We make soft toys, with our own sewing room and injection presses, and want a battery-driven plush puppy that walks, wags its tail and barks. It is for toy-shop shelves, where shoppers pick a dog they can see and touch.

1. Volume: 150,000 a year, over several coats and colours that share one mechanism.
2. On a hard floor it walks forward at 50 mm/s or more and wags its tail. Every 10 to 25 s it stops by itself, nods and barks, then walks on.
3. It runs on two AA cells (each up to 14.5 x 50.5 mm), 3 V, at 0.36 W. The customer fits the cells. The only control is on and off.
4. Children will hold the legs or the head while it runs. That must not burn out the motor or strip the drive.
5. It must take 70 N sideways on a paw, 50 N down on the nose, and a 90 N pull on an eye or the nose.
6. It is for ages three and up, to EN 71-1 and EN IEC 62115. Small fingers must not reach the mechanism or the cells.
7. It must feel soft wherever a child strokes it.
8. Dog and pack together fit a shelf space 150 mm wide, 210 mm deep and 200 mm high. The pack is card only, and the dog can be touched in it.
9. Dog, cells and pack weigh no more than 450 g.
10. The cost is at most US$5.50 ex works, packed, without cells.
11. We have no circuit-board line, only a few hand-soldering places. Sewing time is our bottleneck, so keep hand seams few.

## Design

**What the dog has to do with 0.36 W**

A small 3 V brushed motor of frame size 130 gives 0.59 mN m at 2,900 rpm. The legs need about two strides a second, so I take 27:1, which gives 107 rpm. At 70% efficiency the crank gets 0.59 x 27 x 0.7 = 11 mN m.

I budget 240 g for the dog with cells but calculate with 300 g, or 3 N. Half of that on one front crank pin with a 3 mm throw needs 1.5 x 3 = 4.5 mN m. The rest pushes the dog along.

**One motor, and a bark without a circuit board**

Distances below are in mm: y runs from nose to tail and z up from the table.

| Choice | Taken | Alternative | Why it loses |
|---|---|---|---|
| Bark | bellows and reed, worked by the nod | speaker and sound board | needs a board line and adds bought cost |
| Reduction | three spur stages, 10:30 teeth | lengthwise motor with a worm | at about 40% it gives 0.59 x 27 x 0.4 = 6.4 mN m, little above the 4.5 for weight alone |
| Cells | side by side in the belly | end to end | 2 x 50.5 = 101 mm; at the door the belly is 98.6 mm long inside its skin and shell |
| Hind legs | a steel link from each front crank | a second geared crank | a 60 mm gap to fill with more wheels and pins |
| Jam | slip clutch | let the motor stall | 3.5 x 27 x 0.7 = 66 mN m at a full 3 V, or 22 N on a crank pin |

All axes but the tail's lie across the body. Motor, two gear pins and crankshaft stand in a row at z = 67, 12 mm apart. The cells hang below them, which keeps the weight low.

**Walking, then barking, from the same shaft**

The last pinion drives two wheels on the crankshaft, with 30 and 31 teeth. They creep past each other by 360/31 = 11.6° a turn, so the cycle lasts 31 turns, or 17 s. For part of it a ramp on the 31-tooth wheel pushes the 30-tooth cam gear 3.2 mm along the shaft. Its dogs leave the clutch hub and the legs stop, while its snail cam comes under the neck lever.

The cam rises 4.2 mm at 24 mm below the neck pivot, which nods the head 10°. The bellows sits 35 mm above the pivot, so it opens by 6 mm. At the cam's drop a spring shuts it through the reed.

At the top of the nod the bellows pulls 2.4 N (estimated) at 35 mm, and the spring pushes 1.8 N at 12 mm. That makes 106 N mm, or 4.4 N at the cam. With a rise of 0.86 mm per radian and friction of 0.2 at 7 mm radius, the cam needs 4.4 x (0.86 + 1.4) = 10 mN m. Friction from the clutch spring's 2.6 N thrust adds about 3, so at the end of each nod the motor works at about 13, somewhat over its rated 11, and slows slightly.

**Legs that lift as well as swing**

Each front leg hangs on a crank pin and slides on a shaft 15 mm below the crank axis. It swings asin(3/15) = 11.5° each way and rises and falls 3 mm. The link runs from the same pin to a post below the hip, so diagonal legs move together. The hind paws do not lift, and they slide as they return.

With 51.4 mm from shaft to sole, a paw strokes about 20 mm. Two strokes a turn at 1.8 turns a second give about 70 mm/s before slip. A wire from the left link moves the tail lever: 3 mm on an 8.2 mm arm is about 20° each way.

**A hand on the legs or head**

The second stage's wheel is a notched cup, turned against two sprung pawls. It is meant to slip at 10 to 12 mN m, about 30 at the crank. It sits ahead of both walk and bark, so one clutch covers both. The crank pin then sees 30/3 = 10 N. On the last pinion, 3.3 N on teeth 2.4 mm wide gives 3.3/(2.4 x 0.6 x 0.25) = 9 MPa.

A leg pushed sideways meets a rail or the edge of the shell's floor after 0.4 mm. From there to the sole is 31.6 mm, so 70 N gives 70 x 31.6/42 = 53 MPa in the leg's channel section. That is close to what ABS bears in bending, so the leg's 2.2 mm ribs must be thickened there before it is tested. A push inwards also levers a hind leg against its pressed-on shaft cap, 19.8 mm above the rail, with 70 x 31.6/19.8 = 112 N.

**Pieces, materials and processes**

At 150,000 a year moulds pay for themselves, and snaps, bosses and bearings come free with the shape.

| Family | Material | Process | What it asks of the shape |
|---|---|---|---|
| Gearbox halves, torso shells, head core, legs, battery box and door | ABS | injection moulding | walls of 1.1 to 1.8 mm mostly, draft, seams on the mid-plane |
| Gears | acetal against PA6 in every mesh | injection moulding | gates off or sunk below thrust faces |
| Cranks, shaft caps, clutch hub, neck lever | acetal | injection moulding | blind holes in cranks and caps, which set their depth |
| Crankshaft | stainless steel 304 | cold heading | a collar and two end flats |
| Pins, leg shafts, tail rod | stainless steel 304 | cut or bent wire | plain ends |
| Side links | galvanised steel | stamping | flat, 1 mm |
| Bellows | LDPE | blow moulding | a moulded PP cap holds the reed |
| Skin | plush and stretch velour | shaped over pads or die cut | glued where a hard part lies behind it |
| Pack | 0.8 mm card | die cut and folded | tray corners lock without glue |

The crankshaft's 2.5 mm journals rub at only 14 mm/s, so greased holes in the ABS serve as bearings. The cost aim rules out ball bearings and bushes.

**A soft skin, glued where it can be**

The shells carry the body's form, so any coat fits the same chassis. Plush is glued to shells, boots and the head core's brim. The battery door and the strip round the switch would leave 33.6 x 82 mm of bare plastic in the belly, so each has a glued plush patch, open at the screw or the switch. The pack's card saddle ends 0.2 mm below the patches. Sewing is left for edges and for the stretch pieces at neck and legs. The brim also shuts the head's filling off from the mechanism.

Eyes and nose have posts that snap into lock washers behind the cloth. A 90 N pull on the 3 mm neck of a post is 90/7.07 = 13 MPa.

**Bought parts and wiring**

I buy the motor, slide switch, 100 nF capacitor, resettable fuse, reed, screws, door insert, small retainers and fibre filling. Three 28 AWG leads join cells, fuse, switch and motor. The fuse holds 0.4 A and trips at 0.8 A, so it guards against a short only.

**Assembly and service**

1. Fit contacts, fuse and switch to the battery box, and glue the plush patch to its door.
2. Lay the mechanism and the box in the right gearbox half, solder, grease, close and fit four screws.
3. Press on the cranks and fit the tail rod, belly fur, switch patch and legs. Run one full cycle while everything can be reached.
4. Add shells, body fur, tail and head, and close the seams.
5. Stand the dog in the tray and lower the kennel over its rear.

The customer opens only the battery door, which has a captive screw. Any other repair means cutting a seam.

**Check against the brief**

- Volume: 150,000 a year isn't shown; sewing and soldering times per dog have to be worked out against your capacity. Shared mechanism: met; coats change only the skin.
- 50 mm/s: to be tested; about 70 before slip, and the sliding hind paws will cost some.
- Tail wag: met, about 20° each way during the walk.
- Bark every 10 to 25 s: met at 3 V, 17 s.
- On and off as the only control: met, one slide switch.
- 3 V, 0.36 W, two AA cells: met at the motor's rated load (0.12 A x 3 V). The end of each nod draws slightly more, and holding the dog draws clearly more. The largest cells fit: 2 x 14.5 = 29 mm in a bay 30.4 mm wide, and 50.5 mm in the 55.9 mm between the contacts, with the rest for dimple and spring.
- Held legs or head: to be tested. If the clutch slips late, nearly flat cells will let the motor stall instead. Even while it slips, the motor takes about 0.3 A x 3 V = 0.9 W, so its heat must be measured too. If either goes wrong, the 1.1 mm pawls must be made thinner.
- 70 N on a paw: not shown; the leg sees about 53 MPa and a shaft cap 112 N. The thicker ribs and the cap's lasting grip have to be worked out, then tested.
- 50 N on the nose: missed by the sum for the screw seats, and the weakest point. In mid nod, 50 x 63/24 = 131 N reaches the cam. It bends the 3 mm crankshaft to 131 x 30/4/2.65 = 371 MPa, which only cold-worked steel takes. The head core's front screw takes 50 x 82/10 = 410 N, and its bosses stand free for 22 mm on each side. The stouter left one gets about 340 N of that. Its screw seat is 1.5 mm thick and sees 340/(2.2 x 1.5) = 103 MPa, far more than ABS's yield, so the hole may stretch. The boss behind the seat bends at 340 x 22/2/37 = 101 MPa, so it may break. The two head screws must stand further apart, and their bosses need webs to the core's walls. Spacing and webs are still to be worked out, until seats and bosses stay well below yield; that alters the neck lever and both head core halves. Then the nose must be tested.
- 90 N on eyes and nose: to be tested; cloth and washer decide it.
- EN 71-1 and EN IEC 62115: to be tested. The skin is closed and the door needs a tool.
- Softness: to be tested by hand; plush covers the shells and boots, the battery door and the strip round the switch. The widest gap in the patches is 6.5 mm, at the door screw. A fingertip 8 mm wide sinks 4 - √(4² - 3.25²) = 1.7 mm into it, less than the plush's 2 mm, so at the belly only the switch's knob is felt bare.
- Shelf space, 150 wide, 210 deep and 200 high: met, about 136 wide over the ears, 182 deep and 178 high.
- Card pack, dog within reach: met, but nothing ties the dog down, so the pack needs a transit test.
- 450 g: met on estimate. The budget is 330 g, and the pieces may add up to 378 g.
- US$5.50: not costed. One motor, the mechanical bark, plain bearings and the glueless tray corners serve it, but pieces, bought parts and labour must be priced before release.
- No board line: met, there is no board. Hand soldering comes to eleven joints a dog; whether your few places can keep up depends on the time they take.
- Few hand seams: missed at the legs, whose covers take 16 of the 34 cloth pieces. Sewing time is to be tested on a first batch. Each leg's four pieces must become one sock of stretch plush, closed by machine before it is pulled on, so that only its top edge is sewn by hand; its cut has to be worked out and its drag on the stride tested.

The model below has neither the stronger head mounting, the thicker leg ribs nor the leg socks yet, and I hold its release for all three.

design.py (build123d, millimetres) builds the pieces and their assembly, and ends with product, the parts list, where each made piece names the folder of its shop programs. Its other words: bodies: what moves as one, the first standing still; joins: how the copies of a body hold; joints: a tree, each at 0 in the pose drawn; after: joints that move first; holds_by: the pair that keeps a setting, or hand, or load; loose: taken away before the rest moves; lifted: off the floor for this move; loops: pins that close a linkage; couples: gears, screws, belts and cables; followers: pushed along until they touch; springs: their two ends; cables: drawn only; order: each copy with the way it comes from, and how far; show: about six seconds of the product at work; comes_out: pulls right out; along: threaded on before the wire is fixed; pushed: stays until it is moved on; slings: cloth or cord fast to two bodies; yearly: how many are made in a year; spec: the ratings, loads, sizes and flows of such a product; turn: leaves its place by turning; drives: what moves each axis; balances: it walks, flies, swims or balances. Part 1 of 3:

FILE: design.py
"""Walking, wagging and barking plush poodle, standing in its card kennel. The nose points to -y; +x is the dog's left."""

import functools
import math

from build123d import *


# ---------------------------------------------------------------- pack
CARD, CARD_RADIUS, RELIEF = 0.8, 1, 1.5  # F flute
KENNEL_Y = 3  # the kennel's front wall
KENNEL_WIDTH, KENNEL_DEPTH, EAVES, RIDGE, RIDGE_WIDTH = 130, 76, 139, 178, 78
ARCH_WIDTH = 90
ARCH_HEIGHT, ARCH_RADIUS = 100, 40
NOTCH_WIDTH, NOTCH_HEIGHT = 7, 45
TRAY_WIDTH, TRAY_HEIGHT, TRAY_OUT = 127, 40, 72
TRAY_IN, FLAP = 72, 14
GABLE_X, GABLE_WIDTH, GABLE_HEIGHT = -31, 28, 7
SADDLE_WIDTH, SADDLE_HEIGHT, SADDLE_FRONT, SADDLE_LENGTH = 32, 26.8, -60, 40

# ---------------------------------------------------------------- fur
# A row is a level section: z, half width, front y, rear y, fullness (2 is an ellipse).
PLUSH, VELOUR, RIBBON = 2, 1, 0.6
HEAD_ROWS = [(78, 21, -67, -25, 2.3), (85, 29, -76, -18, 2.4), (93, 34.5, -80, -13, 2.5), (103, 36.5, -82, -11, 2.5), (114, 36, -82, -10, 2.5),
             (124, 35, -82, -12, 2.4), (133, 32.5, -81, -17, 2.2), (141, 27, -77, -23, 2.1), (148, 19, -71, -31, 2), (152, 10.5, -62.5, -40.5, 2),
             (153.3, 4.5, -56, -46.5, 2), (153.6, 1.2, -52.4, -50, 2)]
NECKLINE = Plane((0, -45, 88.5)).rotated((8, 0, 0))  # the head's lower hem rises toward the nape
HEAD_SEAM = Plane(NECKLINE.origin, x_dir=(1, 0, 0), z_dir=NECKLINE.y_dir)
BROW_SEAM, BRIM = NECKLINE.offset(42), NECKLINE.offset(10)
BROW_Z, BROW_FALL, TOPKNOT, SEAM_DIP = 129.5, 0.08, 7.5, 0.7
MUZZLE, MUZZLE_Z, MUZZLE_WIDTH, MUZZLE_HEIGHT = 17.5, 100.5, 55, 36
EYE_D, EYE_AT, EYE_SPLAY = 11, (18.5, -80, 115), 22
NOSE_WIDTH, NOSE_HEIGHT, NOSE_DEPTH, NOSE_AT, NOSE_LIFT = 14, 11, 6, (0, -97.5, 106.5), 25
SEATS = [*(Pos(side * EYE_AT[0], *EYE_AT[1:]) * Rot(0, 0, side * EYE_SPLAY) * Rot(90, 0, 0) for side in (1, -1)), Pos(NOSE_AT) * Rot(90 - NOSE_LIFT, 0, 0)]
EYE_DOME, EYE_CURVE, POST_D, POST_NECK, POST_HOLE, POST_LENGTH = 4, 6.4, 4, 3, 3.8, 9
WASHER_D, WASHER_BASE, WASHER_HEIGHT, FINGER = 9, 1, 5.4, 0.9
GROOVE = (-PLUSH - WASHER_BASE, -PLUSH - WASHER_HEIGHT - 0.05)  # in the posts of eyes and nose
LABEL = (12, 20, 0.5)
PATCH_EDGE, SCREW_NOTCH, SWITCH_WINDOW = 1.2, (6.5, 9), (12, 5)  # the plush under battery door and switch

BODY_ROWS = [(27, 32, -53, 47, 3.2), (31, 34.5, -55, 50, 3.2), (37, 37, -58, 53.5, 3.1), (46, 38.5, -60, 56, 2.9), (57, 39, -62, 57, 2.7),
             (68, 38, -62, 54, 2.7), (77, 35, -62, 47, 2.7), (82.5, 30.5, -62.2, 37, 2.7), (85.5, 27, -62.4, 15, 2.55), (87, 25, -62.5, -8, 2.3),
             (90, 23.3, -62.7, -18, 2.15), (94, 23, -62.8, -20, 2.1), (99, 23, -62.8, -20, 2.1)]
BELLY_Z, NECK_TOP, SPINE = 31, 94, 0.7
RUFF, RUFF_AT, RUFF_SIZE = 5, (0, -60, 56), (48, 40, 22)
HAUNCH, HAUNCH_SIZE = 10.5, (30, 33, 36)

EAR_ROWS = [(-55, 28, -5, 21.5, 2.3), (-40, 28, -5, 21, 2.3), (-22, 25, -5.5, 19, 2.3), (-4, 21, -6.5, 16.5, 2.3)]
EAR_TIP, EAR_TOP = 19, 20
EAR_ROOT, EAR_SPLAY, EAR_SWING, EAR_TWIST = (37.2, -50, 112), 8.5, 6, 6
EARS = {side: Pos(side * EAR_ROOT[0], *EAR_ROOT[1:]) * Rot(-EAR_SWING, -side * EAR_SPLAY, -side * (90 + EAR_TWIST)) for side in (1, -1)}

ANKLE, PAW_WIDTH, PAW_ROUND, TOE, TOE_ANGLE, HEEL, SLEEVE_LENGTH = 22, 24, 6, 6.5, 13.5, 7, 21.5  # paws
CUFF_ROWS = [(16, 13, -5, 19.5, 4.3), (19.5, 13, -5.7, 18.8, 4.3), (22, 13.5, -8, 20.5, 4), (25, 14, -11.5, 22, 3.6), (27.3, 13, -13, 19.5, 3.3),
             (29, 10.3, -13, 13.5, 3), (31, 10, -13, 13, 3), (34, 10, -13, 13, 3)]  # round a leg that trails
TAIL_ROWS = [(-6, 8, -8, 8, 2), (-2, 8.6, -8.6, 8.6, 2), (2.5, 8.9, -8.9, 8.9, 2), (10, 7.3, -7.3, 7.3, 2), (17, 9, -9, 9, 2), (25, 12, -12, 12, 2),
             (32, 13, -13, 13, 2)]
TAIL_TIP, TAIL_HOLE, TAIL_HEM, POMPOM = 13, 18, -2, 10

BOW_ROWS = [(0, 3, -2, 3, 2.4), (4, 3.2, -2, 3, 2.4), (9, 5.2, -2.5, 4.4, 2.6), (14, 6.8, -3, 5, 2.8), (17, 7, -3, 4.6, 2.8), (18.3, 5.8, -1.8, 3.2, 2.8), (18.7, 4, -0.3, 1.5, 2.8)]
BOW_AT, KNOT_WIDTH = (0, -62.6, 75), 7

# ---------------------------------------------------------------- mouldings in general
WALL, SHELL, DRAFT, RIB_DRAFT, LEAD_IN = 1.5, 1.2, 1, 0.6, 0.3
RUN, GEAR_RUN, SLIP, PLASTIC_PRESS, HARD_PRESS = 0.2, 0.1, 0.05, 0.06, 0.09  # play and interference, on the diameter
SCREW_D, PILOT, SCREW_CLEAR, BOSS_D, WELL_D = 2.2, 1.7, 2.5, 4.6, 5
DOWEL_D, DOWEL, DOWEL_BOSS = 1.8, 2.5, 3.8

# ---------------------------------------------------------------- axes, as (y, z)
MODULE, PINION, WHEEL, RAMP_TEETH, BACKLASH = 0.6, 10, 30, 31, 0.1
PINION_TIP, WHEEL_TIP, RAMP_TIP = 3.75, 9.4, 9.35  # contact ratio 1.4, and over 1.1 with the play of three bearings taken up
SPACING = MODULE * (PINION + WHEEL) / 2
CRANK = (-33, 67)
SECOND, FIRST, MOTOR = ((CRANK[0] + k * SPACING, CRANK[1]) for k in (1, 2, 3))
THROW, LEVER, WHEELBASE = 3, 15, 60
SHOULDER = (CRANK[0], CRANK[1] - LEVER)
HIP = (SHOULDER[0] + WHEELBASE, SHOULDER[1])
LEG_LENGTH = 51.4  # shoulder or hip to the sole; the pile gives a little on the tray
NECK, NOD = (-40, 91), 10
TAIL_Y, TAIL_Z, TAIL_LEAN, TAIL_POSE = 39, 79, 35, -19
TAIL_ROOT = Pos(0, TAIL_Y, TAIL_Z) * Rot(-TAIL_LEAN, 0, 0)

# ---------------------------------------------------------------- motor and gears, with their places along x
CAN_D, CAN_FLATS, CAN_LENGTH, MOTOR_BOSS, MOTOR_SHAFT, TAG_PITCH = 20.4, 15.4, 25.1, 6.15, 11.8, 15.2  # frame size 130
MOTOR_X, TAG_LENGTH = 8.2, 4.6
PIN_D, GEAR_PIN, LONG_PIN, NECK_PIN, LEG_SHAFT_D, LEG_SHAFT = 2, 20, 37, 22, 2.5, 72  # hard-drawn wire
FACE, GEAR_HUB, GEAR_END, LAND = 2.4, 4.2, 14, 8
GATE_WIDTH, GATE_REACH, GATE_DEPTH = 1.6, 2.4, 0.6  # the pocket for the gate in a gear's hub
PINION_X, PINION_LENGTH = 10.2, 5
FIRST_X, FIRST_PINION, SECOND_X, SECOND_PINION = 11.2, 5.6, 6.4, 12.2  # the wheels' right faces
# The slip clutch ratchets at 10 to 12 mN m, greased or dry. That is 30 mN m at cam gear and crank; the motor stalls at 44 on tired cells, 55 on new
NOTCHES, CUP_RADIUS, CUP_WEB, RIDE, FLANK = 18, 6.25, 1.2, 0.5, 30
PAWL_RADIUS, PAWL_THICK, PAWL_SPAN, PAWL_HUB = 5.3, 1.1, 115, 6.6
RAMP_X, SHIFT, RAMP_RADIUS, RAMP_WIDTH = -11.2, 3.2, 6, 2.4
RAMP_FOOT, RAMP_TOP, RAMP_END, RAMP_FALL = 28, 88, 180, 12  # degrees, the way the cam gear creeps
CAM_GEAR_X, CAM_WIDTH, CAM_HUB = -5.4, 3, 6.9  # in the walk the cam runs 0.9 beside the neck lever; all the play between them is 0.3
CAM_BASE, CAM_LIFT, CAM_START, CAM_DROP = 2.8, 4.2, 30, 310
CLUTCH_X, CLUTCH_D, CLUTCH_FLANGE = -9.7, 7, 9.4
DOG_HEIGHT, DOG_ROOT, DOG_TIP = 1.7, 60, 54  # square dogs, with only their draft: they choose walk or bark, and never ride over
DOG_LEAD = DOG_ROOT - (DOG_ROOT - DOG_TIP) / 2 * (CAM_GEAR_X - FACE - CLUTCH_X) / DOG_HEIGHT + 0.6
CRANKSHAFT, CRANKSHAFT_D, JOURNAL_D, COLLAR_D, COLLAR_X, FLAT = 42.6, 3, 2.5, 4.8, 13.6, 0.75
BEARING_X, BEARING_END = 15, 17
CRANK_X, CRANK_D, CRANK_WEB, CRANK_HUB, CRANK_PIN = 20.3, 12, 2, 6, 4.4

# ---------------------------------------------------------------- gearbox
CASE_X, CASE_FRONT, CASE_REAR, CASE_BOTTOM, CASE_TOP, DECK = 20, -50, 45, 43, 79.5, 62
CASE_STEP, SKIRT = (17, 21), 16
TOWER_X, TOWER_REAR, TOWER_TOP, TAIL_RIB = 9.5, -33, 135, 52
CASE_SCREWS, CASE_SEAT = [(-20, 52.5), (11, 52), (-52.5, 104), (48, 55)], 3
SPIGOT_D, SPIGOT = 3.8, 1.2
SHELL_SCREWS = [(-14, 73, 26), (38.5, TAIL_RIB, 22), (-12, 46, 26)]  # y, z and the x of the seat
SHELL_DOWELS = [(-61.5, 56), (24, 80.5)]

# ---------------------------------------------------------------- legs and tail
LINK_X, LINK_THICK, LINK_WIDTH, LINK_EYE, ROD_AT = 22.5, 1, 5, 8.4, 14
KNEE = 2 * math.degrees(math.atan2(LEVER, WHEELBASE))  # the hind post stands square to its link in mid stride
LEG_X, LEG_WIDTH, LEG_DEPTH, LEG_WEB, LEG_RIB, LEG_EYE, BOOT = 23.7, 8.6, 7, 1.8, 2.2, 3, 1.2
PIVOT_X, CAP_X, SLEEVE_X = LEG_X + LEG_EYE + RUN, LEG_X + LEG_DEPTH + RUN, LEG_X + LEG_DEPTH
KNEE_POST, KNEE_TIP = (-LEVER * math.sin(math.radians(KNEE)), -LEVER * math.cos(math.radians(KNEE))), CRANK_X + CRANK_WEB - LEG_X
LEG_STOP, LEG_GAP = 0.4, 21  # a leg that is pushed sideways meets the gearbox's skirt or the shell's floor after 0.4
SPINDLE_D, TAIL_ARM, ARM_Z, ARM_THICK = 3.6, 8.2, 70, 2
ROD_D, ROD_RADIUS, ROD_HOLE, ROD_KINK, KEEPER_D, KEEPER = 1.6, 1.7, 1.9, 21, 5, 1.2
CORE_D, CORE_WIRE, CORE_START, TIP_D, TIP = 4.8, 0.6, 3, 10, 3

# ---------------------------------------------------------------- neck, bark and head core
LEVER_THICK, BARK_ARM, HEAD_SCREWS, HEAD_DOWEL = 3, 12, [(-29, 106.5), (-21, 112.5)], (-69.5, 103)
BELLOWS_Z, BELLOWS_D, BELLOWS_ROOT, BELLOWS_NECK, BELLOWS_WALL, FOLDS, FOLD_PITCH = 126, 25, 16, 13, 0.25, 5, 4  # 0.4 N/mm, 2 cm3 a bark
FOLD_CREST, FOLD_ROOT = 1.4, 1
BELLOWS_GROOVE, BUTTON, FLANGE, LIP, BEAD_D, BEAD, REED_D, REED_LENGTH, REED_BARB = WALL + RUN, 2.6, 1.6, 1.3, 13.7, 1.5, 6, 12, 0.15
PADDLE_Y, PADDLE_WIDTH, PADDLE_HEIGHT, PADDLE_THICK = CASE_FRONT + WALL + FOLDS * FOLD_PITCH + RUN, 20, 18, 2
CORE_ROWS = [(88, 30, -72, -15, 2.2), (103, 30, -72, -15, 2.2), (118, 30, -72, -15, 2.2)]
CORE_CROWN, CORE_WALL, BRIM_THICK, SHELL_TOP = 26, 1.1, 1.8, 89

# ---------------------------------------------------------------- battery box, about the middle of the bay at the door
BAY_Y, DOOR_Z = -7.5, 30.5
BAY_WIDTH, BAY_LENGTH, BAY_DEPTH = 30.4, 57, 15  # two IEC LR6 (AA) cells, 14.5 x 50.5 at most
CELL_D, CELL_LENGTH, CELL_X = 14.3, 50.3, 7.5
BOX_WIDTH, BOX_FRONT, BOX_REAR, BOX_CORNER = 33.6, -39.5, 42.5, 2
TENONS, TENON = (-22, 14), 8
DOOR_SCREW_Y, TONGUE, INSERT_D, INSERT_LENGTH = -34.2, 6, 3.5, 4  # 3.5 is the insert's hole size; its knurls stand out beyond that
CUP_D, CUP_SEAT, CUP_TOP, RETAINER_D, INSERT_Z = 7.6, 0.7, 2, 5, 2.7  # the door screw lies flush in a cup, and stays in the door
CONTACT, CONTACT_HEIGHT, CONTACT_WIDTH, CONTACT_CORNER, TAG = 0.4, 13.5, 13.4, 0.3, 3.4
DIMPLE_D, DIMPLE, CELL_Z, TAG_HOLE = 2, 0.7, BAY_DEPTH / 2, 1.2  # a dimple meets a plus pole, or centres a spring
TAB, TAB_FOLD, TAB_X = 2, 2.4, 4.8  # each contact's two tabs go through the bay's roof, and are folded over it
CONTACT_Y = BAY_LENGTH / 2 - 0.16  # the plates' backs, where the drafted bay is shortest
SWITCH_Y, SWITCH, KNOB, SWITCH_TRAVEL = 37, (11.6, 5.6, 5), 3, 3
FUSE_D, FUSE_THICK, FUSE_PITCH, FUSE_LEAD, FUSE_BEND = 7.4, 3, 5.1, 0.5, 3.2

# Coil springs: outside diameter, wire, fitted length, free length, active coils
CLUTCH_SPRING = (4.1, 0.35, COLLAR_X - CAM_GEAR_X - CAM_HUB, 18, 10)
BARK_SPRING = (5.5, 0.45, NECK[1] - CASE_TOP, 14, 8)
CELL_SPRING = (4.6, 0.45, 2 * (CONTACT_Y - CONTACT) - DIMPLE - CELL_LENGTH, 8.5, 4)
TAIL_CORE = (CORE_D, CORE_WIRE, TAIL_ROWS[-1][0] + TAIL_TIP - PLUSH - CORE_START - TIP, 37.4, 44)

UP, DOWN = (Align.CENTER, Align.CENTER, Align.MIN), (Align.CENTER, Align.CENTER, Align.MAX)


# ================================================================ sculpted forms
def even(rows, count):
    """Rows at even steps, on curves that pass through the given ones and never overshoot them."""
    steps = [math.hypot(b[0] - a[0], max(abs(v - u) for u, v in zip(a[1:4], b[1:4]))) for a, b in zip(rows, rows[1:])]
    rates = [[(v - u) / h for u, v in zip(a, b)] for a, b, h in zip(rows, rows[1:], steps)]
    slopes = [rates[0], *([2 * p * q / (p + q) if p * q > 0 else 0 for p, q in zip(a, b)] for a, b in zip(rates, rates[1:])), rates[-1]]
    out = []
    for i in range(count):
        s, k = i * sum(steps) / (count - 1), 0
        while k < len(steps) - 1 and s > steps[k]:
            s, k = s - steps[k], k + 1
        t, h = s / steps[k], steps[k]
        out.append([(1 + 2 * t) * (1 - t) ** 2 * a + t * (1 - t) ** 2 * h * p + t * t * (3 - 2 * t) * b + t * t * (t - 1) * h * q
                    for a, b, p, q in zip(rows[k], rows[k + 1], slopes[k], slopes[k + 1])])
    return out


def dome(row, rise):
    """Rows that close a section with a dome, upward or (rise below zero) downward."""
    z, half, front, rear, full = row
    mid = (front + rear) / 2
    rows = [(z + rise * math.sin(a), half * math.cos(a), mid + (front - mid) * math.cos(a), mid + (rear - mid) * math.cos(a), 2 + (full - 2) * math.cos(a))
            for a in map(math.radians, (18, 36, 52, 66, 77, 85))]
    return rows if rise > 0 else rows[::-1]


def normals(grid):
    last = len(grid) - 1
    return [[(ring[(k + 1) % len(ring)] - ring[k - 1]).cross(grid[min(i + 1, last)][k] - grid[max(i - 1, 0)][k]).normalized()
             for k in range(len(ring))] for i, ring in enumerate(grid)]


def pad(rows, depth=0, relief=None, around=48, count=24):
    """A smooth solid lofted through rows. relief(point, normal, bearing) sculpts it; depth gives the solid that lies so far under its surface."""
    bearings = [2 * math.pi * (k / around + 1 / 8) for k in range(around)]
    grid = []
    for z, half, front, rear, full in even(rows, count):
        reach = [(abs(math.cos(t)) ** full + abs(math.sin(t)) ** full) ** (-1 / full) for t in bearings]
        grid.append([Vector(half * r * math.cos(t), (front + rear) / 2 + (rear - front) / 2 * r * math.sin(t), z) for r, t in zip(reach, bearings)])
    if relief:
        grid = [[relief(p, n, t) for p, n, t in zip(ring, ways, bearings)] for ring, ways in zip(grid, normals(grid))]
    grid = [[p - n * depth for p, n in zip(ring, ways)] for ring, ways in zip(grid, normals(grid))]
    for end in (0, -1):
        level = sum(p.Z for p in grid[end]) / around
        grid[end] = [Vector(p.X, p.Y, level) for p in grid[end]]
    return Solid.make_loft([Wire([Edge.make_spline(ring, periodic=True, parameters=list(range(around + 1)))]) for ring in grid])


def swell(p, centre, size, blunt=1.7):
    """1 at the centre, fading to 0 on the ellipsoid of that size."""
    d = math.hypot(*((a - b) / c for a, b, c in zip(p, centre, size)))
    return math.cos(math.pi / 2 * min(d, 1) ** blunt) ** 2


def fade(value, start, end):
    t = min(max((value - start) / (end - start), 0), 1)
    return t * t * (3 - 2 * t)


def locks(p, n, bearing, number):
    """Wavy locks of long pile, between -1 and 1; they die out toward a crown or a tip."""
    return math.cos(number * (bearing + math.pi / 2) + 1.6 * math.sin(p.Z / 6) * math.cos(3 * bearing)) * fade(abs(n.Z), 0.92, 0.3)


def head_relief(p, n, bearing):
    front, rear = HEAD_ROWS[5][2:4]
    blend = 5.5 + 12 * fade(p.Y, front + 10, rear)  # a step at the brow, which runs out toward the nape
    topknot = fade(p.Z - BROW_Z - BROW_FALL * (front - p.Y), -blend, blend)
    muzzle = swell(p, (0, front, MUZZLE_Z), (MUZZLE_WIDTH / 2, 60, MUZZLE_HEIGHT / 2), 2.1)
    p += n * topknot * (TOPKNOT + 0.45 * locks(p, n, bearing, 16)) - Vector(0, MUZZLE * muzzle, 0)
    for seat in map(Plane, SEATS):  # eyes and nose draw the fur flat under them
        height = (p - seat.origin).dot(seat.z_dir)
        if height > -EYE_D:
            p -= seat.z_dir * height * fade((p - seat.z_dir * height - seat.origin).length, EYE_D + 1, EYE_D / 2 - 1)
    ear, (z, half, *_) = Plane(EARS[1 if p.X > 0 else -1]), EAR_ROWS[-1]  # and the topknot hangs over the ears' roots
    q = ear.to_local_coords(p)
    return p - ear.y_dir * max(q.Y + VELOUR, 0) * fade(math.hypot(q.X / half, max(q.Z - z, 0) / EAR_TOP), 1.3, 0.95)


def seam_relief(p, n, bearing):
    """The pile dips where it is sewn: at the brow, and at the dart from the nose to the chin."""
    p = head_relief(p, n, bearing)
    brow = fade(abs(BROW_SEAM.to_local_coords(p).Z), 3, 0) * fade(p.Y, EAR_ROOT[1] - 10, EAR_ROOT[1] - 22)
    dart = fade(abs(p.X), 3, 0) * fade(p.Z, NOSE_AT[2] - 4, NOSE_AT[2] - 7) * (n.Y < 0)
    return p - n * SEAM_DIP * max(brow, dart)


def back_relief(p, n, bearing):
    """The back is slightly crowned, which also gives the shells their draft at the seam."""
    return p + Vector(0, 0, SPINE * (math.exp(-(p.X / 12) ** 2) - 0.5) * fade(n.Z, 0.5, 0.9))


def shell_relief(p, n, bearing):
    side = math.copysign(1, p.X)
    haunches = max(swell(p, (side * BODY_ROWS[1][1], y, BELLY_Z), HAUNCH_SIZE) for y in (SHOULDER[0], HIP[0]))
    return back_relief(p, n, bearing) + n * swell(p, RUFF_AT, RUFF_SIZE) * (RUFF - 0.8) + Vector(side * HAUNCH * haunches, 0, 0)


def body_relief(p, n, bearing):
    return shell_relief(p, n, bearing) + n * swell(p, RUFF_AT, RUFF_SIZE) * 0.8 * (1 + locks(p, n, bearing, 28))


def ear_relief(p, n, bearing):
    return p + n * 0.6 * locks(p, n, bearing, 14) * fade(p.Y, 4, 16) * fade(p.Z, 8, -15)


def tail_relief(p, n, bearing):
    return p + n * 0.45 * locks(p, n, bearing, 8) * fade(p.Z, 12, 26)


def bow_relief(p, n, bearing):
    pleat = math.exp(-(p.X / 1.8) ** 2) * fade(abs(p.Z), 3, 7) * fade(abs(p.Z), 17, 10) * max(n.Y, 0)
    return p - n * 1.1 * pleat


@functools.cache
def head_pad(depth=0, relief=seam_relief):
    return pad(HEAD_ROWS, depth, relief, around=72, count=40)


@functools.cache
def body_pad(depth=0):
    return pad(BODY_ROWS, depth, body_relief, around=112, count=34)


@functools.cache
def ear_pad(depth=0):
    return pad(dome(EAR_ROWS[0], -EAR_TIP) + EAR_ROWS + dome(EAR_ROWS[-1], EAR_TOP), depth, ear_relief, around=64, count=30)


@functools.cache
def cuff_pad(depth=0):
    return pad(CUFF_ROWS, depth, around=32, count=26)


def paw_outline(depth=0):
    """A paw from the side, on a sole that rocks about the hip. It is drawn on past the sleeve's top."""
    hip, half, top, instep = Vector(0, LEG_LENGTH), ANKLE / 2, SLEEVE_LENGTH + 5, 1.5
    lean = math.degrees(math.asin((half - HEEL) / (LEG_LENGTH - HEEL)))
    toe, heel = hip + polar(LEG_LENGTH - TOE, 270 - TOE_ANGLE), hip + polar(LEG_LENGTH - HEEL, 270 + lean)
    rise = math.degrees(math.acos((-half - instep - toe.X) / (TOE + instep)))
    with BuildSketch() as outline:
        with BuildLine():
            CenterArc(toe, TOE - depth, rise, 270 - TOE_ANGLE - rise)
            CenterArc(hip, LEG_LENGTH - depth, 270 - TOE_ANGLE, TOE_ANGLE + lean)
            rear = CenterArc(heel, HEEL - depth, 270 + lean, 90 - lean)
            front = CenterArc(toe + polar(TOE + instep, rise), instep + depth, 0, rise - 180)
            crown = CenterArc((0, top), half - depth, 0, 180)
            Line(rear @ 1, crown @ 0)
            Line(crown @ 1, front @ 0)
        make_face()
    return outline.sketch


def paw_pad(depth=0, start=-3, taper=0):
    """The paw from start, across the sleeve's seam at z = 0, to its rounded side."""
    with BuildPart() as paw:
        extrude(Pos(0, 0, start) * paw_outline(depth), amount=PAW_WIDTH / 2 - depth - start, dir=(0, 0, 1), taper=taper)
        fillet(paw.faces().sort_by(Axis.Z)[-1].edges(), PAW_ROUND - depth)
    return paw.part


@functools.cache
def tail_pad(depth=0):
    return pad(TAIL_ROWS + dome(TAIL_ROWS[-1], TAIL_TIP), depth, tail_relief, around=40)


def bow_pad(depth=0):
    return pad([(-z, *sizes) for z, *sizes in BOW_ROWS[:0:-1]] + BOW_ROWS, depth, bow_relief, around=32, count=41)


def knot_pad(depth=0):
    _, half, back, front, full = BOW_ROWS[1]
    return pad([(z, half + RIBBON, back - RIBBON, front + RIBBON, full) for z in (-KNOT_WIDTH, 0, KNOT_WIDTH)], depth, around=24, count=3)


# ================================================================ fur
@functools.cache
def head_fur():
    with BuildPart() as fur:
        add(head_pad())
        add(head_pad(PLUSH), mode=Mode.SUBTRACT)
        split(bisect_by=NECKLINE)
    return fur.part


def make_face_fur():
    with BuildPart() as face:
        add(head_fur())
        split(bisect_by=HEAD_SEAM, keep=Keep.BOTTOM)
        split(bisect_by=BROW_SEAM, keep=Keep.BOTTOM)
        with Locations(*SEATS):
            Cylinder(POST_HOLE / 2, 6 * PLUSH, mode=Mode.SUBTRACT)
    return face.part


def make_topknot_fur():
    with BuildPart() as topknot:
        add(head_fur())
        split(bisect_by=HEAD_SEAM, keep=Keep.BOTTOM)
        split(bisect_by=BROW_SEAM)
    return topknot.part


def make_nape_fur():
    with BuildPart() as nape:
        add(head_fur())
        split(bisect_by=HEAD_SEAM)
    return nape.part


def make_neck_fur():
    """A gusset of stretch velour closes the skin between the head's hem and the body, and gives with the nod."""
    with BuildPart() as gusset:
        head, body = (NECKLINE.to_local_coords(section(form, NECKLINE, mode=Mode.PRIVATE)) for form in (head_pad(), body_pad()))
        with BuildSketch():
            add(head)
            add(body, mode=Mode.SUBTRACT)
        extrude(amount=-VELOUR)
    return gusset.part


def make_ear():
    with BuildPart() as ear:
        add(ear_pad())
        add(ear_pad(PLUSH), mode=Mode.SUBTRACT)
        split(bisect_by=Plane.XZ, keep=Keep.BOTTOM)
    return ear.part


def make_ear_lining():
    with BuildPart() as lining:
        extrude(section(ear_pad(), Plane.XZ, mode=Mode.PRIVATE), amount=VELOUR, dir=(0, -1, 0))
    return lining.part


@functools.cache
def make_left_fur():
    with BuildPart() as fur:
        add(body_pad())
        add(body_pad(PLUSH), mode=Mode.SUBTRACT)
        split(bisect_by=Plane.YZ)
        split(bisect_by=Plane.XY.offset(BELLY_Z))
        split(bisect_by=Plane.XY.offset(NECK_TOP), keep=Keep.BOTTOM)
        with Locations(TAIL_ROOT):
            Cylinder(TAIL_HOLE / 2, 2 * TAIL_HOLE, mode=Mode.SUBTRACT)
    return fur.part


def make_right_fur():
    return mirror(make_left_fur(), Plane.YZ)


def make_belly_fur():
    with BuildPart() as belly:
        outline = section(body_pad(), Plane.XY.offset(BELLY_Z), mode=Mode.PRIVATE)
        with BuildSketch():
            add(Pos(0, 0, -BELLY_Z) * outline)
            with Locations((0, BAY_Y + (BOX_FRONT + BOX_REAR) / 2)):
                RectangleRounded(BOX_WIDTH, BOX_REAR - BOX_FRONT, BOX_CORNER, mode=Mode.SUBTRACT)
            _, half, front, rear, _ = CUFF_ROWS[-1]
            with Locations(*[(side * (SLEEVE_X + half), y) for side in (1, -1) for y in (SHOULDER[0], HIP[0])]):  # the cuffs fill these
                RectangleRounded(4 * half, rear - front, 8, mode=Mode.SUBTRACT)
        extrude(amount=-PLUSH)
    return belly.part


def make_care_label():
    with BuildPart() as label:
        with BuildSketch():
            RectangleRounded(*LABEL[:2], 1)
        extrude(amount=-LABEL[2])
    return label.part


def belly_patch(front, rear, y, opening):
    """Plush for a hard part of the belly that reaches from front to rear in the battery bay's axes, with an opening at y."""
    with BuildPart() as patch:
        with BuildSketch(Plane.XY.offset(-WALL)):
            with Locations((0, (front + rear) / 2)):
                RectangleRounded(BOX_WIDTH - 2 * PATCH_EDGE, rear - front - 2 * PATCH_EDGE, BOX_CORNER)
            with Locations((0, y)):
                Rectangle(*opening, mode=Mode.SUBTRACT)
        extrude(amount=-PLUSH)
    return patch.part


def make_door_patch():
    return belly_patch(BOX_FRONT, BAY_LENGTH / 2 + WALL, DOOR_SCREW_Y, SCREW_NOTCH)


def make_switch_patch():
    return belly_patch(BAY_LENGTH / 2 + WALL, BOX_REAR, SWITCH_Y, SWITCH_WINDOW)


def make_head_filling():
    """Fills topknot, cheeks and muzzle, shut in between the skin, the head core and its brim. It gives way round the lock washers."""
    with BuildPart() as filling:
        add(head_pad(PLUSH))
        split(bisect_by=BRIM.offset(BRIM_THICK))
        add(core_pad(), mode=Mode.SUBTRACT)
        for seat in SEATS:
            with Locations(Plane((seat * Pos(0, 0, -POST_LENGTH / 2)).position, z_dir=NECKLINE.y_dir).offset(POST_LENGTH / 2 + 1)):
                Cylinder(WASHER_D / 2 + 2, 30, align=DOWN, mode=Mode.SUBTRACT)
    return filling.part


@functools.cache
def make_leg_sleeve():
    """The left half of a paw's cover; it is sewn to its mate, and glued all over the boot."""
    with BuildPart() as sleeve:
        add(paw_pad())
        add(paw_pad(PLUSH), mode=Mode.SUBTRACT)
        split(bisect_by=Plane.XY)
        split(bisect_by=Plane.XZ.offset(-SLEEVE_LENGTH))
    return sleeve.part


def make_leg_sleeve_mate():
    return mirror(make_leg_sleeve(), Plane.XY)


@functools.cache
def make_leg_cuff():
    """Half of the stretch velour fold that closes the skin between a sleeve and the belly; it unfolds with the stride."""
    with BuildPart() as cuff:
        add(cuff_pad())
        add(cuff_pad(VELOUR), mode=Mode.SUBTRACT)
        split(bisect_by=Plane.YZ)
        split(bisect_by=Plane.XY.offset(CUFF_ROWS[1][0]))
        split(bisect_by=Plane.XY.offset(BELLY_Z), keep=Keep.BOTTOM)
    return cuff.part


def make_leg_cuff_mate():
    return mirror(make_leg_cuff(), Plane.YZ)


def make_tail_sleeve():
    """One of two like halves. The root is sewn into the body's fur, and twists with the wag."""
    with BuildPart() as sleeve:
        add(tail_pad())
        add(tail_pad(PLUSH), mode=Mode.SUBTRACT)
        split(bisect_by=Plane.XY.offset(TAIL_HEM))
        split(bisect_by=Plane.YZ)
    return sleeve.part


def make_tail_filling():
    end = CORE_START + TAIL_CORE[2]
    with BuildPart() as filling:
        add(tail_pad(PLUSH))
        split(bisect_by=Plane.XY.offset(POMPOM))
        split(bisect_by=Plane.XY.offset(end), keep=Keep.BOTTOM)
        add(bore((0, 0), CORE_D, 0, end + 1), mode=Mode.SUBTRACT)
    return filling.part


def make_bow():
    with BuildPart() as bow:
        add(bow_pad())
        add(bow_pad(RIBBON), mode=Mode.SUBTRACT)
        split(bisect_by=Plane.XZ, keep=Keep.BOTTOM)
    return bow.part


def make_bow_knot():
    with BuildPart() as knot:
        add(knot_pad())
        add(knot_pad(RIBBON), mode=Mode.SUBTRACT)
        Box(20, 10, KNOT_WIDTH, align=(Align.CENTER, Align.MIN, Align.CENTER), mode=Mode.INTERSECT)
    return knot.part


def post(top):
    """The post of an eye or the nose: the lock washer's fingers pass its point and drop in behind the shoulder."""
    r, neck = POST_D / 2, POST_NECK / 2
    with BuildPart() as stem:
        with BuildSketch(Plane.XZ):
            Polygon((0, -POST_LENGTH), (neck - 0.1, -POST_LENGTH), (r, GROOVE[1] - 0.4), (r, GROOVE[1]), (neck, GROOVE[1]), (r, GROOVE[0]), (r, top), (0, top), align=None)
        revolve()
    return stem.part


def make_eye():
    with BuildPart() as eye:
        Cylinder(EYE_D / 2, EYE_DOME, align=UP)
        with Locations((0, 0, EYE_DOME - EYE_CURVE)):
            Sphere(EYE_CURVE, rotation=(0, 90, 0), mode=Mode.INTERSECT)
        add(post(0))
    return eye.part


def make_lock_washer():
    mouth, grip = (POST_D + RUN) / 2, (POST_NECK + SLIP) / 2
    with BuildPart() as washer:
        with BuildSketch(Plane.XZ):
            Polygon((mouth, 0), (WASHER_D / 2, 0), (WASHER_D / 2, WASHER_BASE), (mouth + FINGER, WASHER_BASE), (grip + FINGER, WASHER_HEIGHT),
                    (grip, WASHER_HEIGHT), (mouth, WASHER_BASE), align=None)
        revolve()
        with BuildSketch(Plane.XY.offset(WASHER_HEIGHT)):  # slits between four fingers
            for turn in (45, -45):
                Rectangle(WASHER_D, 1.1, rotation=turn)
        extrude(amount=WASHER_BASE - WASHER_HEIGHT, taper=RIB_DRAFT, mode=Mode.SUBTRACT)
    return washer.part


def nose_pad(depth=0):
    """A rounded triangle, broad side up, under a dome."""
    base = (0, NOSE_WIDTH / 2, -NOSE_HEIGHT / 2, NOSE_HEIGHT / 2, 2.3)
    return pad([(-2, NOSE_WIDTH / 2 + 0.1, -NOSE_HEIGHT / 2 - 0.1, NOSE_HEIGHT / 2 + 0.1, 2.3), base, *dome(base, NOSE_DEPTH)], depth,
               lambda p, n, bearing: Vector(p.X * (0.96 + 0.5 * p.Y / NOSE_HEIGHT), p.Y, p.Z), around=24, count=14)


def make_nose():
    with BuildPart() as nose:
        add(nose_pad())
        add(nose_pad(WALL), mode=Mode.SUBTRACT)
        split(bisect_by=Plane.XY)
        add(post(NOSE_DEPTH - WALL / 2 - 0.2))
    return nose.part


# ================================================================ pack
# A card panel is (outline, folds); a fold is (x, y, bearing, width, angle, panel). The next panel's x runs along the crease, its y away from it.
def oblong(width, height, taper=0):
    return [(0, 0), (width, 0), (width - taper, height), (taper, height)]


def setback(angle):
    """From the outer corner to where a fold of that angle begins."""
    return (CARD + CARD_RADIUS) * math.tan(math.radians(angle / 2))


def kennel_panels():
    """The front carries the sides with their roof slopes and glue flaps, and the ridge with the back."""
    s, half, top = setback(90), KENNEL_WIDTH / 2, RIDGE_WIDTH / 2
    pitch = math.degrees(math.atan2(half - top, RIDGE - EAVES))
    slope, wall, deep = math.hypot(half - top, RIDGE - EAVES) - setback(pitch), EAVES - setback(pitch), KENNEL_DEPTH - 2 * s
    tan, lap = (half - top) / (RIDGE - EAVES), (CARD + 0.1) / math.cos(math.radians(pitch))  # the slopes lap over the gables
    ridge, hinge, flap_y = top - lap, wall - NOTCH_HEIGHT, deep - CARD - 0.1
    gable = lambda x: [(x, EAVES + (half - lap - x) / tan), (ridge + s * tan, RIDGE - s)]
    mirrored = lambda points: [*points, *((-x, z) for x, z in points[::-1])]
    arch = [(ARCH_WIDTH / 2 - ARCH_RADIUS * (1 - math.cos(a)), ARCH_HEIGHT - ARCH_RADIUS * (1 - math.sin(a))) for a in map(math.radians, range(90, -1, -6))]
    front = mirrored([*arch, (ARCH_WIDTH / 2, CARD), (half - NOTCH_WIDTH, CARD), (half - NOTCH_WIDTH, NOTCH_HEIGHT), (half - s, NOTCH_HEIGHT), *gable(half - s)])
    back = [(x + ridge, RIDGE - s - z) for x, z in mirrored([(half, 0), *gable(half)])]
    roof = lambda start: ([(x + start, y) for x, y in oblong(KENNEL_DEPTH, slope)], [])
    side = lambda start, eaves: ([(x + start, y) for x, y in oblong(wall, flap_y)], [eaves, (start, flap_y, 0, wall, 90, (oblong(wall, FLAP, 4), []))])
    east = side(0, (0, 0, 90, flap_y, pitch, roof(-s)))
    west = side(-NOTCH_HEIGHT, (hinge, flap_y, -90, flap_y, pitch, roof(flap_y + s - KENNEL_DEPTH)))
    lid = (oblong(2 * ridge, deep), [(0, deep, 0, 2 * ridge, 90, (back, []))])
    return front, [(half - s, wall, -90, hinge, 90, east), (s - half, NOTCH_HEIGHT, 90, hinge, 90, west), (-ridge, RIDGE - s, 0, 2 * ridge, 90, lid)]


def tray_panels():
    """The sides roll over the ears of the end walls, which locks the corners without glue."""
    s = setback(90)
    wide, long, high = TRAY_WIDTH - 2 * s, TRAY_OUT + TRAY_IN - 2 * s, TRAY_HEIGHT - 2 * s
    end, tall = wide - 2 * (CARD + 0.1), high - CARD
    lining = lambda start, stop: (start, high, 0, stop - start, 180, (oblong(stop - start, tall), []))
    ear = (oblong(high - 2 * RELIEF, FLAP, 3), [])
    ears = [(0, RELIEF, 90, high - 2 * RELIEF, 90, ear), (end, high - RELIEF, -90, high - 2 * RELIEF, 90, ear)]
    side = (oblong(long, high), [lining(0, long)])
    peak = end / 2 - GABLE_X  # the front wall's x runs against the tray's
    left, right = peak - GABLE_WIDTH / 2, peak + GABLE_WIDTH / 2
    front = ([(0, 0), (end, 0), (end, high), (right, high), (right, high + s), (peak, high + s + GABLE_HEIGHT), (left, high + s), (left, high), (0, high)],
             [*ears, lining(RELIEF, left - CARD), lining(right + CARD, end - RELIEF)])
    return ([(-wide / 2, 0), (wide / 2, 0), (wide / 2, long), (-wide / 2, long)],
            [(end / 2, 0, 180, end, 90, front), (-end / 2, long, 0, end, 90, (oblong(end, high + s), ears)),
             (wide / 2, long, -90, long, 90, side), (-wide / 2, 0, 90, long, 90, side)])


def saddle_panels():
    s = setback(90)
    wide, high = SADDLE_WIDTH - 2 * s, SADDLE_HEIGHT - CARD - 2 * s
    leg = (oblong(SADDLE_LENGTH, high), [(0, high, 0, SADDLE_LENGTH, 90, (oblong(SADDLE_LENGTH, wide / 2 - 2), []))])
    return oblong(wide, SADDLE_LENGTH), [(0, 0, 90, SADDLE_LENGTH, 90, leg), (wide, SADDLE_LENGTH, -90, SADDLE_LENGTH, 90, leg)]


def folded(panel):
    outline, folds = panel
    crease = Axis((0, 0, CARD + CARD_RADIUS), (1, 0, 0))
    with BuildPart() as card:
        with BuildSketch():
            Polygon(*outline, align=None)
        extrude(amount=CARD, dir=(0, 0, 1))
        for x, y, bearing, width, angle, flap in folds:
            edge = Pos(x, y) * Rot(0, 0, bearing)
            add(edge * Solid.revolve(Plane.XZ * Pos(width / 2, CARD / 2) * Face.make_rect(width, CARD), angle, crease))
            add(edge * folded(flap).rotate(crease, angle))
    return card.part


def make_kennel():
    return folded(kennel_panels())


def make_saddle():
    return folded(saddle_panels())


def make_tray():
    return folded(tray_panels())


# ================================================================ shared features
# The mechanism is drawn in the side view: a piece's x is the dog's y, its y the dog's z, and its z runs across the dog.
def polar(radius, angle):
    return radius * math.cos(math.radians(angle)), radius * math.sin(math.radians(angle))


def peg(at, d, start, end, draft=RIB_DRAFT):
    """A round post along z: d across at its end, and thicker by the draft toward its start."""
    root = d / 2 + abs(end - start) * math.tan(math.radians(draft))
    return Solid.make_cone(root, d / 2, abs(end - start), Plane((*at, start), x_dir=(1, 0, 0), z_dir=(0, 0, end - start)))


def bore(at, d, start, end):
    return Solid.make_cylinder(d / 2, abs(end - start), Plane((*at, min(start, end))))


def long_bore(d, start, end):
    """A long bore along z, for a pressed pin: a straight land in the middle, and draft from there to both ends."""
    low, high = (start + end - LAND) / 2, (start + end + LAND) / 2
    return peg((0, 0), d, start, low) + bore((0, 0), d, low, high) + peg((0, 0), d, end, high)


def funnel(at, d, mouth, way, depth=0.5):
    """The lead-in of a hole that goes that way along z from its mouth."""
    return Solid.make_cone(d / 2 + depth, d / 2, depth, Plane((*at, mouth), x_dir=(1, 0, 0), z_dir=(0, 0, way)))


def dowel(at, d, length):
    """A locating pin that stands down from z = 0, with a lead-in."""
    with BuildPart() as pin:
        add(bore(at, d, 0, -length))
        chamfer(pin.edges().sort_by(Axis.Z)[0], LEAD_IN)
    return pin.part


def socket(at, d, length):
    return bore(at, d, 0, length + RUN) + funnel(at, d, 0, 1, LEAD_IN)


def ring_sector(inner, outer, start, end):
    with BuildSketch() as sector:
        with BuildLine():
            a = CenterArc((0, 0), inner, start, end - start)
            b = CenterArc((0, 0), outer, start, end - start)
            Line(a @ 0, b @ 0)
            Line(a @ 1, b @ 1)
        make_face()
    return sector.sketch


def toothed(teeth, shift, tip, thinner=0):
    """An involute outline at 20 degrees. A pinion has a tooth on its x axis, a wheel a gap."""
    pressure, pitch = math.radians(20), MODULE * teeth / 2
    base, root = pitch * math.cos(pressure), pitch - MODULE * (1.25 - shift) - thinner / 2
    thick = MODULE * (math.pi / 2 + 2 * shift * math.tan(pressure)) - BACKLASH / 2 - thinner
    involute = lambda a: math.tan(a) - a
    half = lambda r: math.degrees(thick / (2 * pitch) + involute(pressure) - involute(math.acos(min(base / r, 1))))
    radii, step = [base + (tip - base) * f for f in (0, 0.2, 0.55, 1)], 360 / teeth
    with BuildSketch() as outline:
        with BuildLine():
            for k in range(teeth):
                mid = step * (k + (teeth > PINION) / 2)
                for side in (-1, 1):
                    Line(polar(root, mid + side * half(base)), polar(base, mid + side * half(base)))
                    Spline([polar(r, mid + side * half(r)) for r in radii])
                CenterArc((0, 0), tip, mid - half(tip), 2 * half(tip))
                CenterArc((0, 0), root, mid + half(base), step - 2 * half(base))
        make_face()
    return outline.sketch


def pinion_outline(thinner=0):
    return toothed(PINION, 0.3, PINION_TIP - thinner / 2, thinner)


@functools.cache
def wheel_outline():
    return toothed(WHEEL, -0.3, WHEEL_TIP)


def gate_pocket(level):
    """A notch across a hub's thrust face at that level: the gate's vestige lies sunk in it."""
    return Solid.make_box(GATE_WIDTH, GATE_REACH, GATE_DEPTH, Plane((-GATE_WIDTH / 2, 0, level - GATE_DEPTH)))


def dogs(level, way, turn):
    """Two clutch dogs that stand on the face at that level."""
    with BuildPart() as pair:
        for mid in (turn, turn + 180):
            loft([Pos(0, 0, z) * ring_sector(CRANKSHAFT_D / 2 + 0.45, CLUTCH_D / 2 - 0.1, mid - span / 2, mid + span / 2)
                  for z, span in ((level, DOG_ROOT), (level + way * DOG_HEIGHT, DOG_TIP))], ruled=True)
    return pair.part


# ================================================================ gears, clutch and cranks
def make_motor_pinion():
    with BuildPart() as pinion:
        extrude(pinion_outline(), amount=PINION_LENGTH, dir=(0, 0, 1))
        Hole((PIN_D - PLASTIC_PRESS) / 2)
    return pinion.part


def make_first_gear():
    """A wheel on z = 0, with its hub above and its pinion below."""
    with BuildPart() as gear:
        extrude(wheel_outline(), amount=FACE, dir=(0, 0, 1))
        Cylinder(GEAR_HUB / 2, GEAR_END - FIRST_X, align=UP)
        extrude(pinion_outline(), amount=FIRST_PINION, dir=(0, 0, -1))
        Hole((PIN_D + GEAR_RUN) / 2)
    return gear.part


def detent(root, grow=0):
    """The nose of a pawl, from that radius out along x; grown, the notch that it sits in."""
    tip, slope = CUP_RADIUS + RIDE + grow, math.tan(math.radians(FLANK))
    flank = [(root, 0.3 + grow + (tip - grow - root) * slope), (tip, 0.3 + grow - grow * slope)]
    with BuildSketch() as nose:
        Polygon(*((x, -y) for x, y in flank), *flank[::-1], align=None)
    return nose.sketch


def make_slip_wheel():
    """Turns the second gear by the pawls in its notched cup. It lies before both legs and bark cam, so it guards against a hand on either."""
    depth = FACE + RUN
    with BuildPart() as wheel:
        extrude(wheel_outline(), amount=depth + CUP_WEB, dir=(0, 0, 1))
        Cylinder(GEAR_HUB / 2, GEAR_END - SECOND_X, align=UP)
        with BuildSketch():
            Circle(CUP_RADIUS)
            with PolarLocations(0, NOTCHES):
                add(detent(CUP_RADIUS - 0.2, 0.03))
        extrude(amount=depth, mode=Mode.SUBTRACT)
        Hole((PIN_D + GEAR_RUN) / 2)
        add(gate_pocket(GEAR_END - SECOND_X), mode=Mode.SUBTRACT)
    return wheel.part


def make_second_gear():
    """Two spring pawls on z = 0, which are slack in their notches and are drawn along nose first; under them a sleeve and the long pinion.
    The pinion's outer half, which only carries the ramp gear, thins toward its end for draft."""
    end, half = -GEAR_END - SECOND_X, SECOND_PINION / 2
    with BuildPart() as gear:
        with BuildSketch() as pawls:
            Circle(PAWL_HUB / 2)
            with PolarLocations(0, 2):
                add(ring_sector(PAWL_RADIUS - PAWL_THICK / 2, PAWL_RADIUS + PAWL_THICK / 2, -PAWL_SPAN - 10, 11))
                add(ring_sector(PAWL_HUB / 2 - 0.5, PAWL_RADIUS + PAWL_THICK / 2, -PAWL_SPAN - 30, -PAWL_SPAN - 5))
                add(detent(PAWL_RADIUS + 0.3))
            fillet(pawls.vertices().filter_by(lambda v: abs(Vector(v).length - PAWL_RADIUS + PAWL_THICK / 2) < 1e-6 and v.X * v.Y > 0 and abs(v.Y) > 2), 0.6)
        extrude(amount=FACE)
        Cylinder(GEAR_HUB / 2, FACE + RUN, align=UP)
        add(peg((0, 0), 2 * PINION_TIP + 0.1, 0, end + SECOND_PINION))
        extrude(Pos(0, 0, end + half) * pinion_outline(), amount=half, dir=(0, 0, 1))
        loft([Pos(0, 0, end + half) * pinion_outline(), Pos(0, 0, end) * pinion_outline(SECOND_PINION * math.tan(math.radians(RIB_DRAFT)))], ruled=True)
        add([long_bore(PIN_D - PLASTIC_PRESS, end, FACE + RUN), gate_pocket(FACE + RUN)], mode=Mode.SUBTRACT)
    return gear.part


def make_ramp_gear():
    """One tooth more than the cam gear, on the same pinion: the two creep past each other once in 31 turns."""
    with BuildPart() as ramp:
        extrude(ring_sector(RAMP_RADIUS - RAMP_WIDTH / 2, RAMP_RADIUS + RAMP_WIDTH / 2, -RAMP_END - RAMP_FALL - 3, 15 - RAMP_FOOT), amount=SHIFT, dir=(0, 0, 1))
        for edge, run in ((RAMP_TOP, RAMP_TOP - RAMP_FOOT), (RAMP_END, -RAMP_FALL)):
            slope = math.degrees(math.atan(SHIFT / (RAMP_RADIUS * math.sin(math.radians(run)))))
            split(bisect_by=Plane(Pos(0, 0, SHIFT) * Rot(0, 0, -edge) * Rot(-slope, 0, 0)), keep=Keep.BOTTOM)
    with BuildPart() as gear:
        extrude(toothed(RAMP_TEETH, -0.75, RAMP_TIP), amount=FACE, dir=(0, 0, -1))
        add(ramp.part)
        add(bore((0, 0), CLUTCH_D + GEAR_RUN, 0, -FACE), mode=Mode.SUBTRACT)
    return gear.part


def make_cam_gear():
    """Slides on the crankshaft. Above the wheel: the snail cam for the bark. Below it: the dogs, and the nub that rides the ramp."""
    snail = lambda f: polar(CAM_BASE + 0.02 + (CAM_LIFT - 0.02) * f, 180 + CAM_START + (CAM_DROP - CAM_START) * f)
    nub, reach = 0.9, RAMP_X - CAM_GEAR_X
    with BuildPart() as gear:
        extrude(wheel_outline(), amount=FACE, dir=(0, 0, -1))
        Cylinder(CAM_BASE, CAM_HUB, align=UP)
        with BuildSketch():
            with BuildLine():
                Spline([snail(k / 16) for k in range(17)])
                Polyline(snail(1), (0, 0), snail(0))
            make_face()
        extrude(amount=CAM_WIDTH)
        extrude(ring_sector(CAM_BASE + 0.2, CAM_BASE + 1.7, 180 + CAM_DROP - 85, 180 + CAM_DROP - 25), amount=CAM_WIDTH, dir=(0, 0, 1), mode=Mode.SUBTRACT)
        add(dogs(-FACE, -1, 90))
        add(bore((RAMP_RADIUS, 0), 2 * nub, -FACE, reach + nub))
        with Locations((RAMP_RADIUS, 0, reach + nub)):
            Sphere(nub)
        add(bore((0, 0), CRANKSHAFT_D + GEAR_RUN, -FACE, CAM_HUB), mode=Mode.SUBTRACT)
    return gear.part


def make_clutch_hub():
    """Pressed up to the crankshaft's shoulder. Its flange takes the ramp gear's thrust, and runs against the right bearing."""
    flange, end = RAMP_X - FACE - CLUTCH_X, GEAR_RUN - BEARING_X - CLUTCH_X
    with BuildPart() as hub:
        Cylinder(CLUTCH_D / 2, -flange, align=DOWN)
        add(bore((0, 0), CLUTCH_FLANGE, flange, end))
        add(dogs(0, 1, 90 - DOG_LEAD))
        add(bore((0, 0), JOURNAL_D - PLASTIC_PRESS, 0, end), mode=Mode.SUBTRACT)
    return hub.part


def d_outline(tight=0):
    """The crankshaft's end: round, with a flat toward +y."""
    with BuildSketch() as outline:
        Circle((JOURNAL_D - tight) / 2)
        split(bisect_by=Plane.XZ.offset(tight / 2 - FLAT))
    return outline.sketch


def make_crank():
    """The D hole is square to the pin, so two like cranks can only go on 180 degrees apart; each bottoms on the shaft's end."""
    top, hub = PIVOT_X - CRANK_X, BEARING_END + RUN - CRANK_X
    with BuildPart() as crank:
        Cylinder(CRANK_D / 2, CRANK_WEB, align=UP)
        Cylinder(CRANK_HUB / 2, -hub, align=DOWN)
        add(bore((-THROW, 0), CRANK_PIN, 0, top))
        chamfer([crank.edges().sort_by(Axis.Z)[k] for k in (0, -1)], LEAD_IN)
        extrude(Pos(0, 0, hub) * d_outline(PLASTIC_PRESS), amount=CRANKSHAFT / 2 - CRANK_X - hub, dir=(0, 0, 1), mode=Mode.SUBTRACT)
        add([funnel((0, 0), JOURNAL_D - PLASTIC_PRESS, hub, 1, LEAD_IN), bore((-THROW, 0), PILOT, top, top - 5.1)], mode=Mode.SUBTRACT)
    return crank.part


def shaft(d, length):
    with BuildPart() as rod:
        Cylinder(d / 2, length)
        chamfer(rod.edges().filter_by(GeomType.CIRCLE), LEAD_IN)
    return rod.part


def make_gear_pin():
    return shaft(PIN_D, GEAR_PIN)


def make_long_gear_pin():
    return shaft(PIN_D, LONG_PIN)  # knurled in the middle, under the second gear


def make_neck_pin():
    return shaft(PIN_D, NECK_PIN)

def crankshaft_profile():
    """Half the section: journal, the shoulder for the clutch hub, the thick middle, the collar for the spring, journal."""
    end, r, collar = CRANKSHAFT / 2, JOURNAL_D / 2, BEARING_X - GEAR_RUN
    return [(0, -end), (r - LEAD_IN, -end), (r, LEAD_IN - end), (r, CLUTCH_X), (CRANKSHAFT_D / 2, CLUTCH_X), (CRANKSHAFT_D / 2, COLLAR_X),
            (COLLAR_D / 2, COLLAR_X), (COLLAR_D / 2, collar), (r, collar), (r, end - LEAD_IN), (r - LEAD_IN, end), (0, end)]


def make_crankshaft():
    with BuildPart() as crankshaft:  # knurled under the clutch hub
        with BuildSketch(Plane.XZ):
            Polygon(*crankshaft_profile(), align=None)
        revolve()
        with Locations(*[(0, FLAT, side * (BEARING_END + CRANKSHAFT) / 2) for side in (1, -1)]):
            Box(JOURNAL_D, JOURNAL_D, CRANKSHAFT - BEARING_END - RUN, align=(Align.CENTER, Align.MIN, Align.CENTER), mode=Mode.SUBTRACT)
    return crankshaft.part


def make_leg_shaft():
    return shaft(LEG_SHAFT_D, LEG_SHAFT)  # knurled under the caps


def make_shaft_cap():
    """Blind: it covers the shaft's end and bottoms on it, which sets the leg's play."""
    grip = LEG_SHAFT / 2 - CAP_X
    with BuildPart() as cap:
        Cylinder(3.5, 1.1, align=UP)
        add(peg((0, 0), 4.8, 0, grip + 1.2, DRAFT))
        fillet(cap.edges().sort_by(Axis.Z)[-1], 1)
        add([bore((0, 0), LEG_SHAFT_D - PLASTIC_PRESS, 0, grip), funnel((0, 0), LEG_SHAFT_D - PLASTIC_PRESS, 0, 1, LEAD_IN)], mode=Mode.SUBTRACT)
    return cap.part


def coil(spring):
    outer, wire, fitted = spring[:3]
    with BuildPart() as tube:
        Cylinder(outer / 2, fitted, align=UP)
        Hole(outer / 2 - wire)
    return tube.part


def make_clutch_spring():
    return coil(CLUTCH_SPRING)


def make_bark_spring():
    return coil(BARK_SPRING)


def make_cell_spring():
    return coil(CELL_SPRING)


def make_tail_core():
    return coil(TAIL_CORE)


# ================================================================ gearbox
def case_outline(inset=0):
    with BuildSketch() as outline:
        Polygon((CASE_FRONT, CASE_BOTTOM), (CASE_REAR, CASE_BOTTOM), (CASE_REAR, DECK), (CASE_STEP[1], DECK), (CASE_STEP[0], CASE_TOP), (CASE_FRONT, CASE_TOP), align=None)
        fillet(outline.vertices().group_by(Axis.X)[0].sort_by(Axis.Y)[-1], 9)
        fillet(outline.vertices().filter_by(lambda v: v.Y < DECK + 0.1 and v.X != CASE_STEP[1] or v.X == CASE_STEP[0]), 2.5)
        if inset:
            offset(amount=-inset, kind=Kind.INTERSECTION)
    return outline.sketch


def case_envelope():
    """The outside of a gearbox half: its tub, the skirts behind the legs, the neck tower and the bosses that stand out of them."""
    with BuildPart() as body:
        with BuildSketch():
            add(case_outline())
            with Locations((SHOULDER[0], BELLY_Z), (HIP[0], BELLY_Z)):
                Rectangle(SKIRT, CASE_BOTTOM - BELLY_Z + 1, align=(Align.CENTER, Align.MIN))
        extrude(amount=CASE_X, taper=DRAFT)
        with BuildSketch():
            Polygon((CASE_FRONT, CRANK[1]), (TOWER_REAR, CRANK[1]), (TOWER_REAR, NECK[1] + 3), (CASE_FRONT + WALL - 0.1, BELLOWS_Z - BELLOWS_D / 2),
                    (CASE_FRONT + WALL - 0.1, TOWER_TOP), (CASE_FRONT, TOWER_TOP), align=None)
        extrude(amount=TOWER_X, taper=DRAFT)
        for at in CASE_SCREWS[2:]:
            add(peg(at, WELL_D + 2.4, 0, TOWER_X, DRAFT))
        add(peg(NECK, BOSS_D, TOWER_X, NECK_PIN / 2 + 1.2))
        for at in (SHOULDER, HIP):
            add(peg(at, 5.6, CASE_X, LEG_X - RUN))
        for *at, seat in SHELL_SCREWS:
            add(peg(at, BOSS_D, CASE_X, seat))
    return body.part


def pin_seat(at, play):
    """A gear pin's blind seat in the side wall: the boss, and the hole with its lead-in."""
    mouth = GEAR_END + RUN
    return peg(at, BOSS_D, CASE_X - WALL, mouth), bore(at, PIN_D + play, mouth, LONG_PIN / 2 + RUN) + funnel(at, PIN_D + play, mouth, 1)
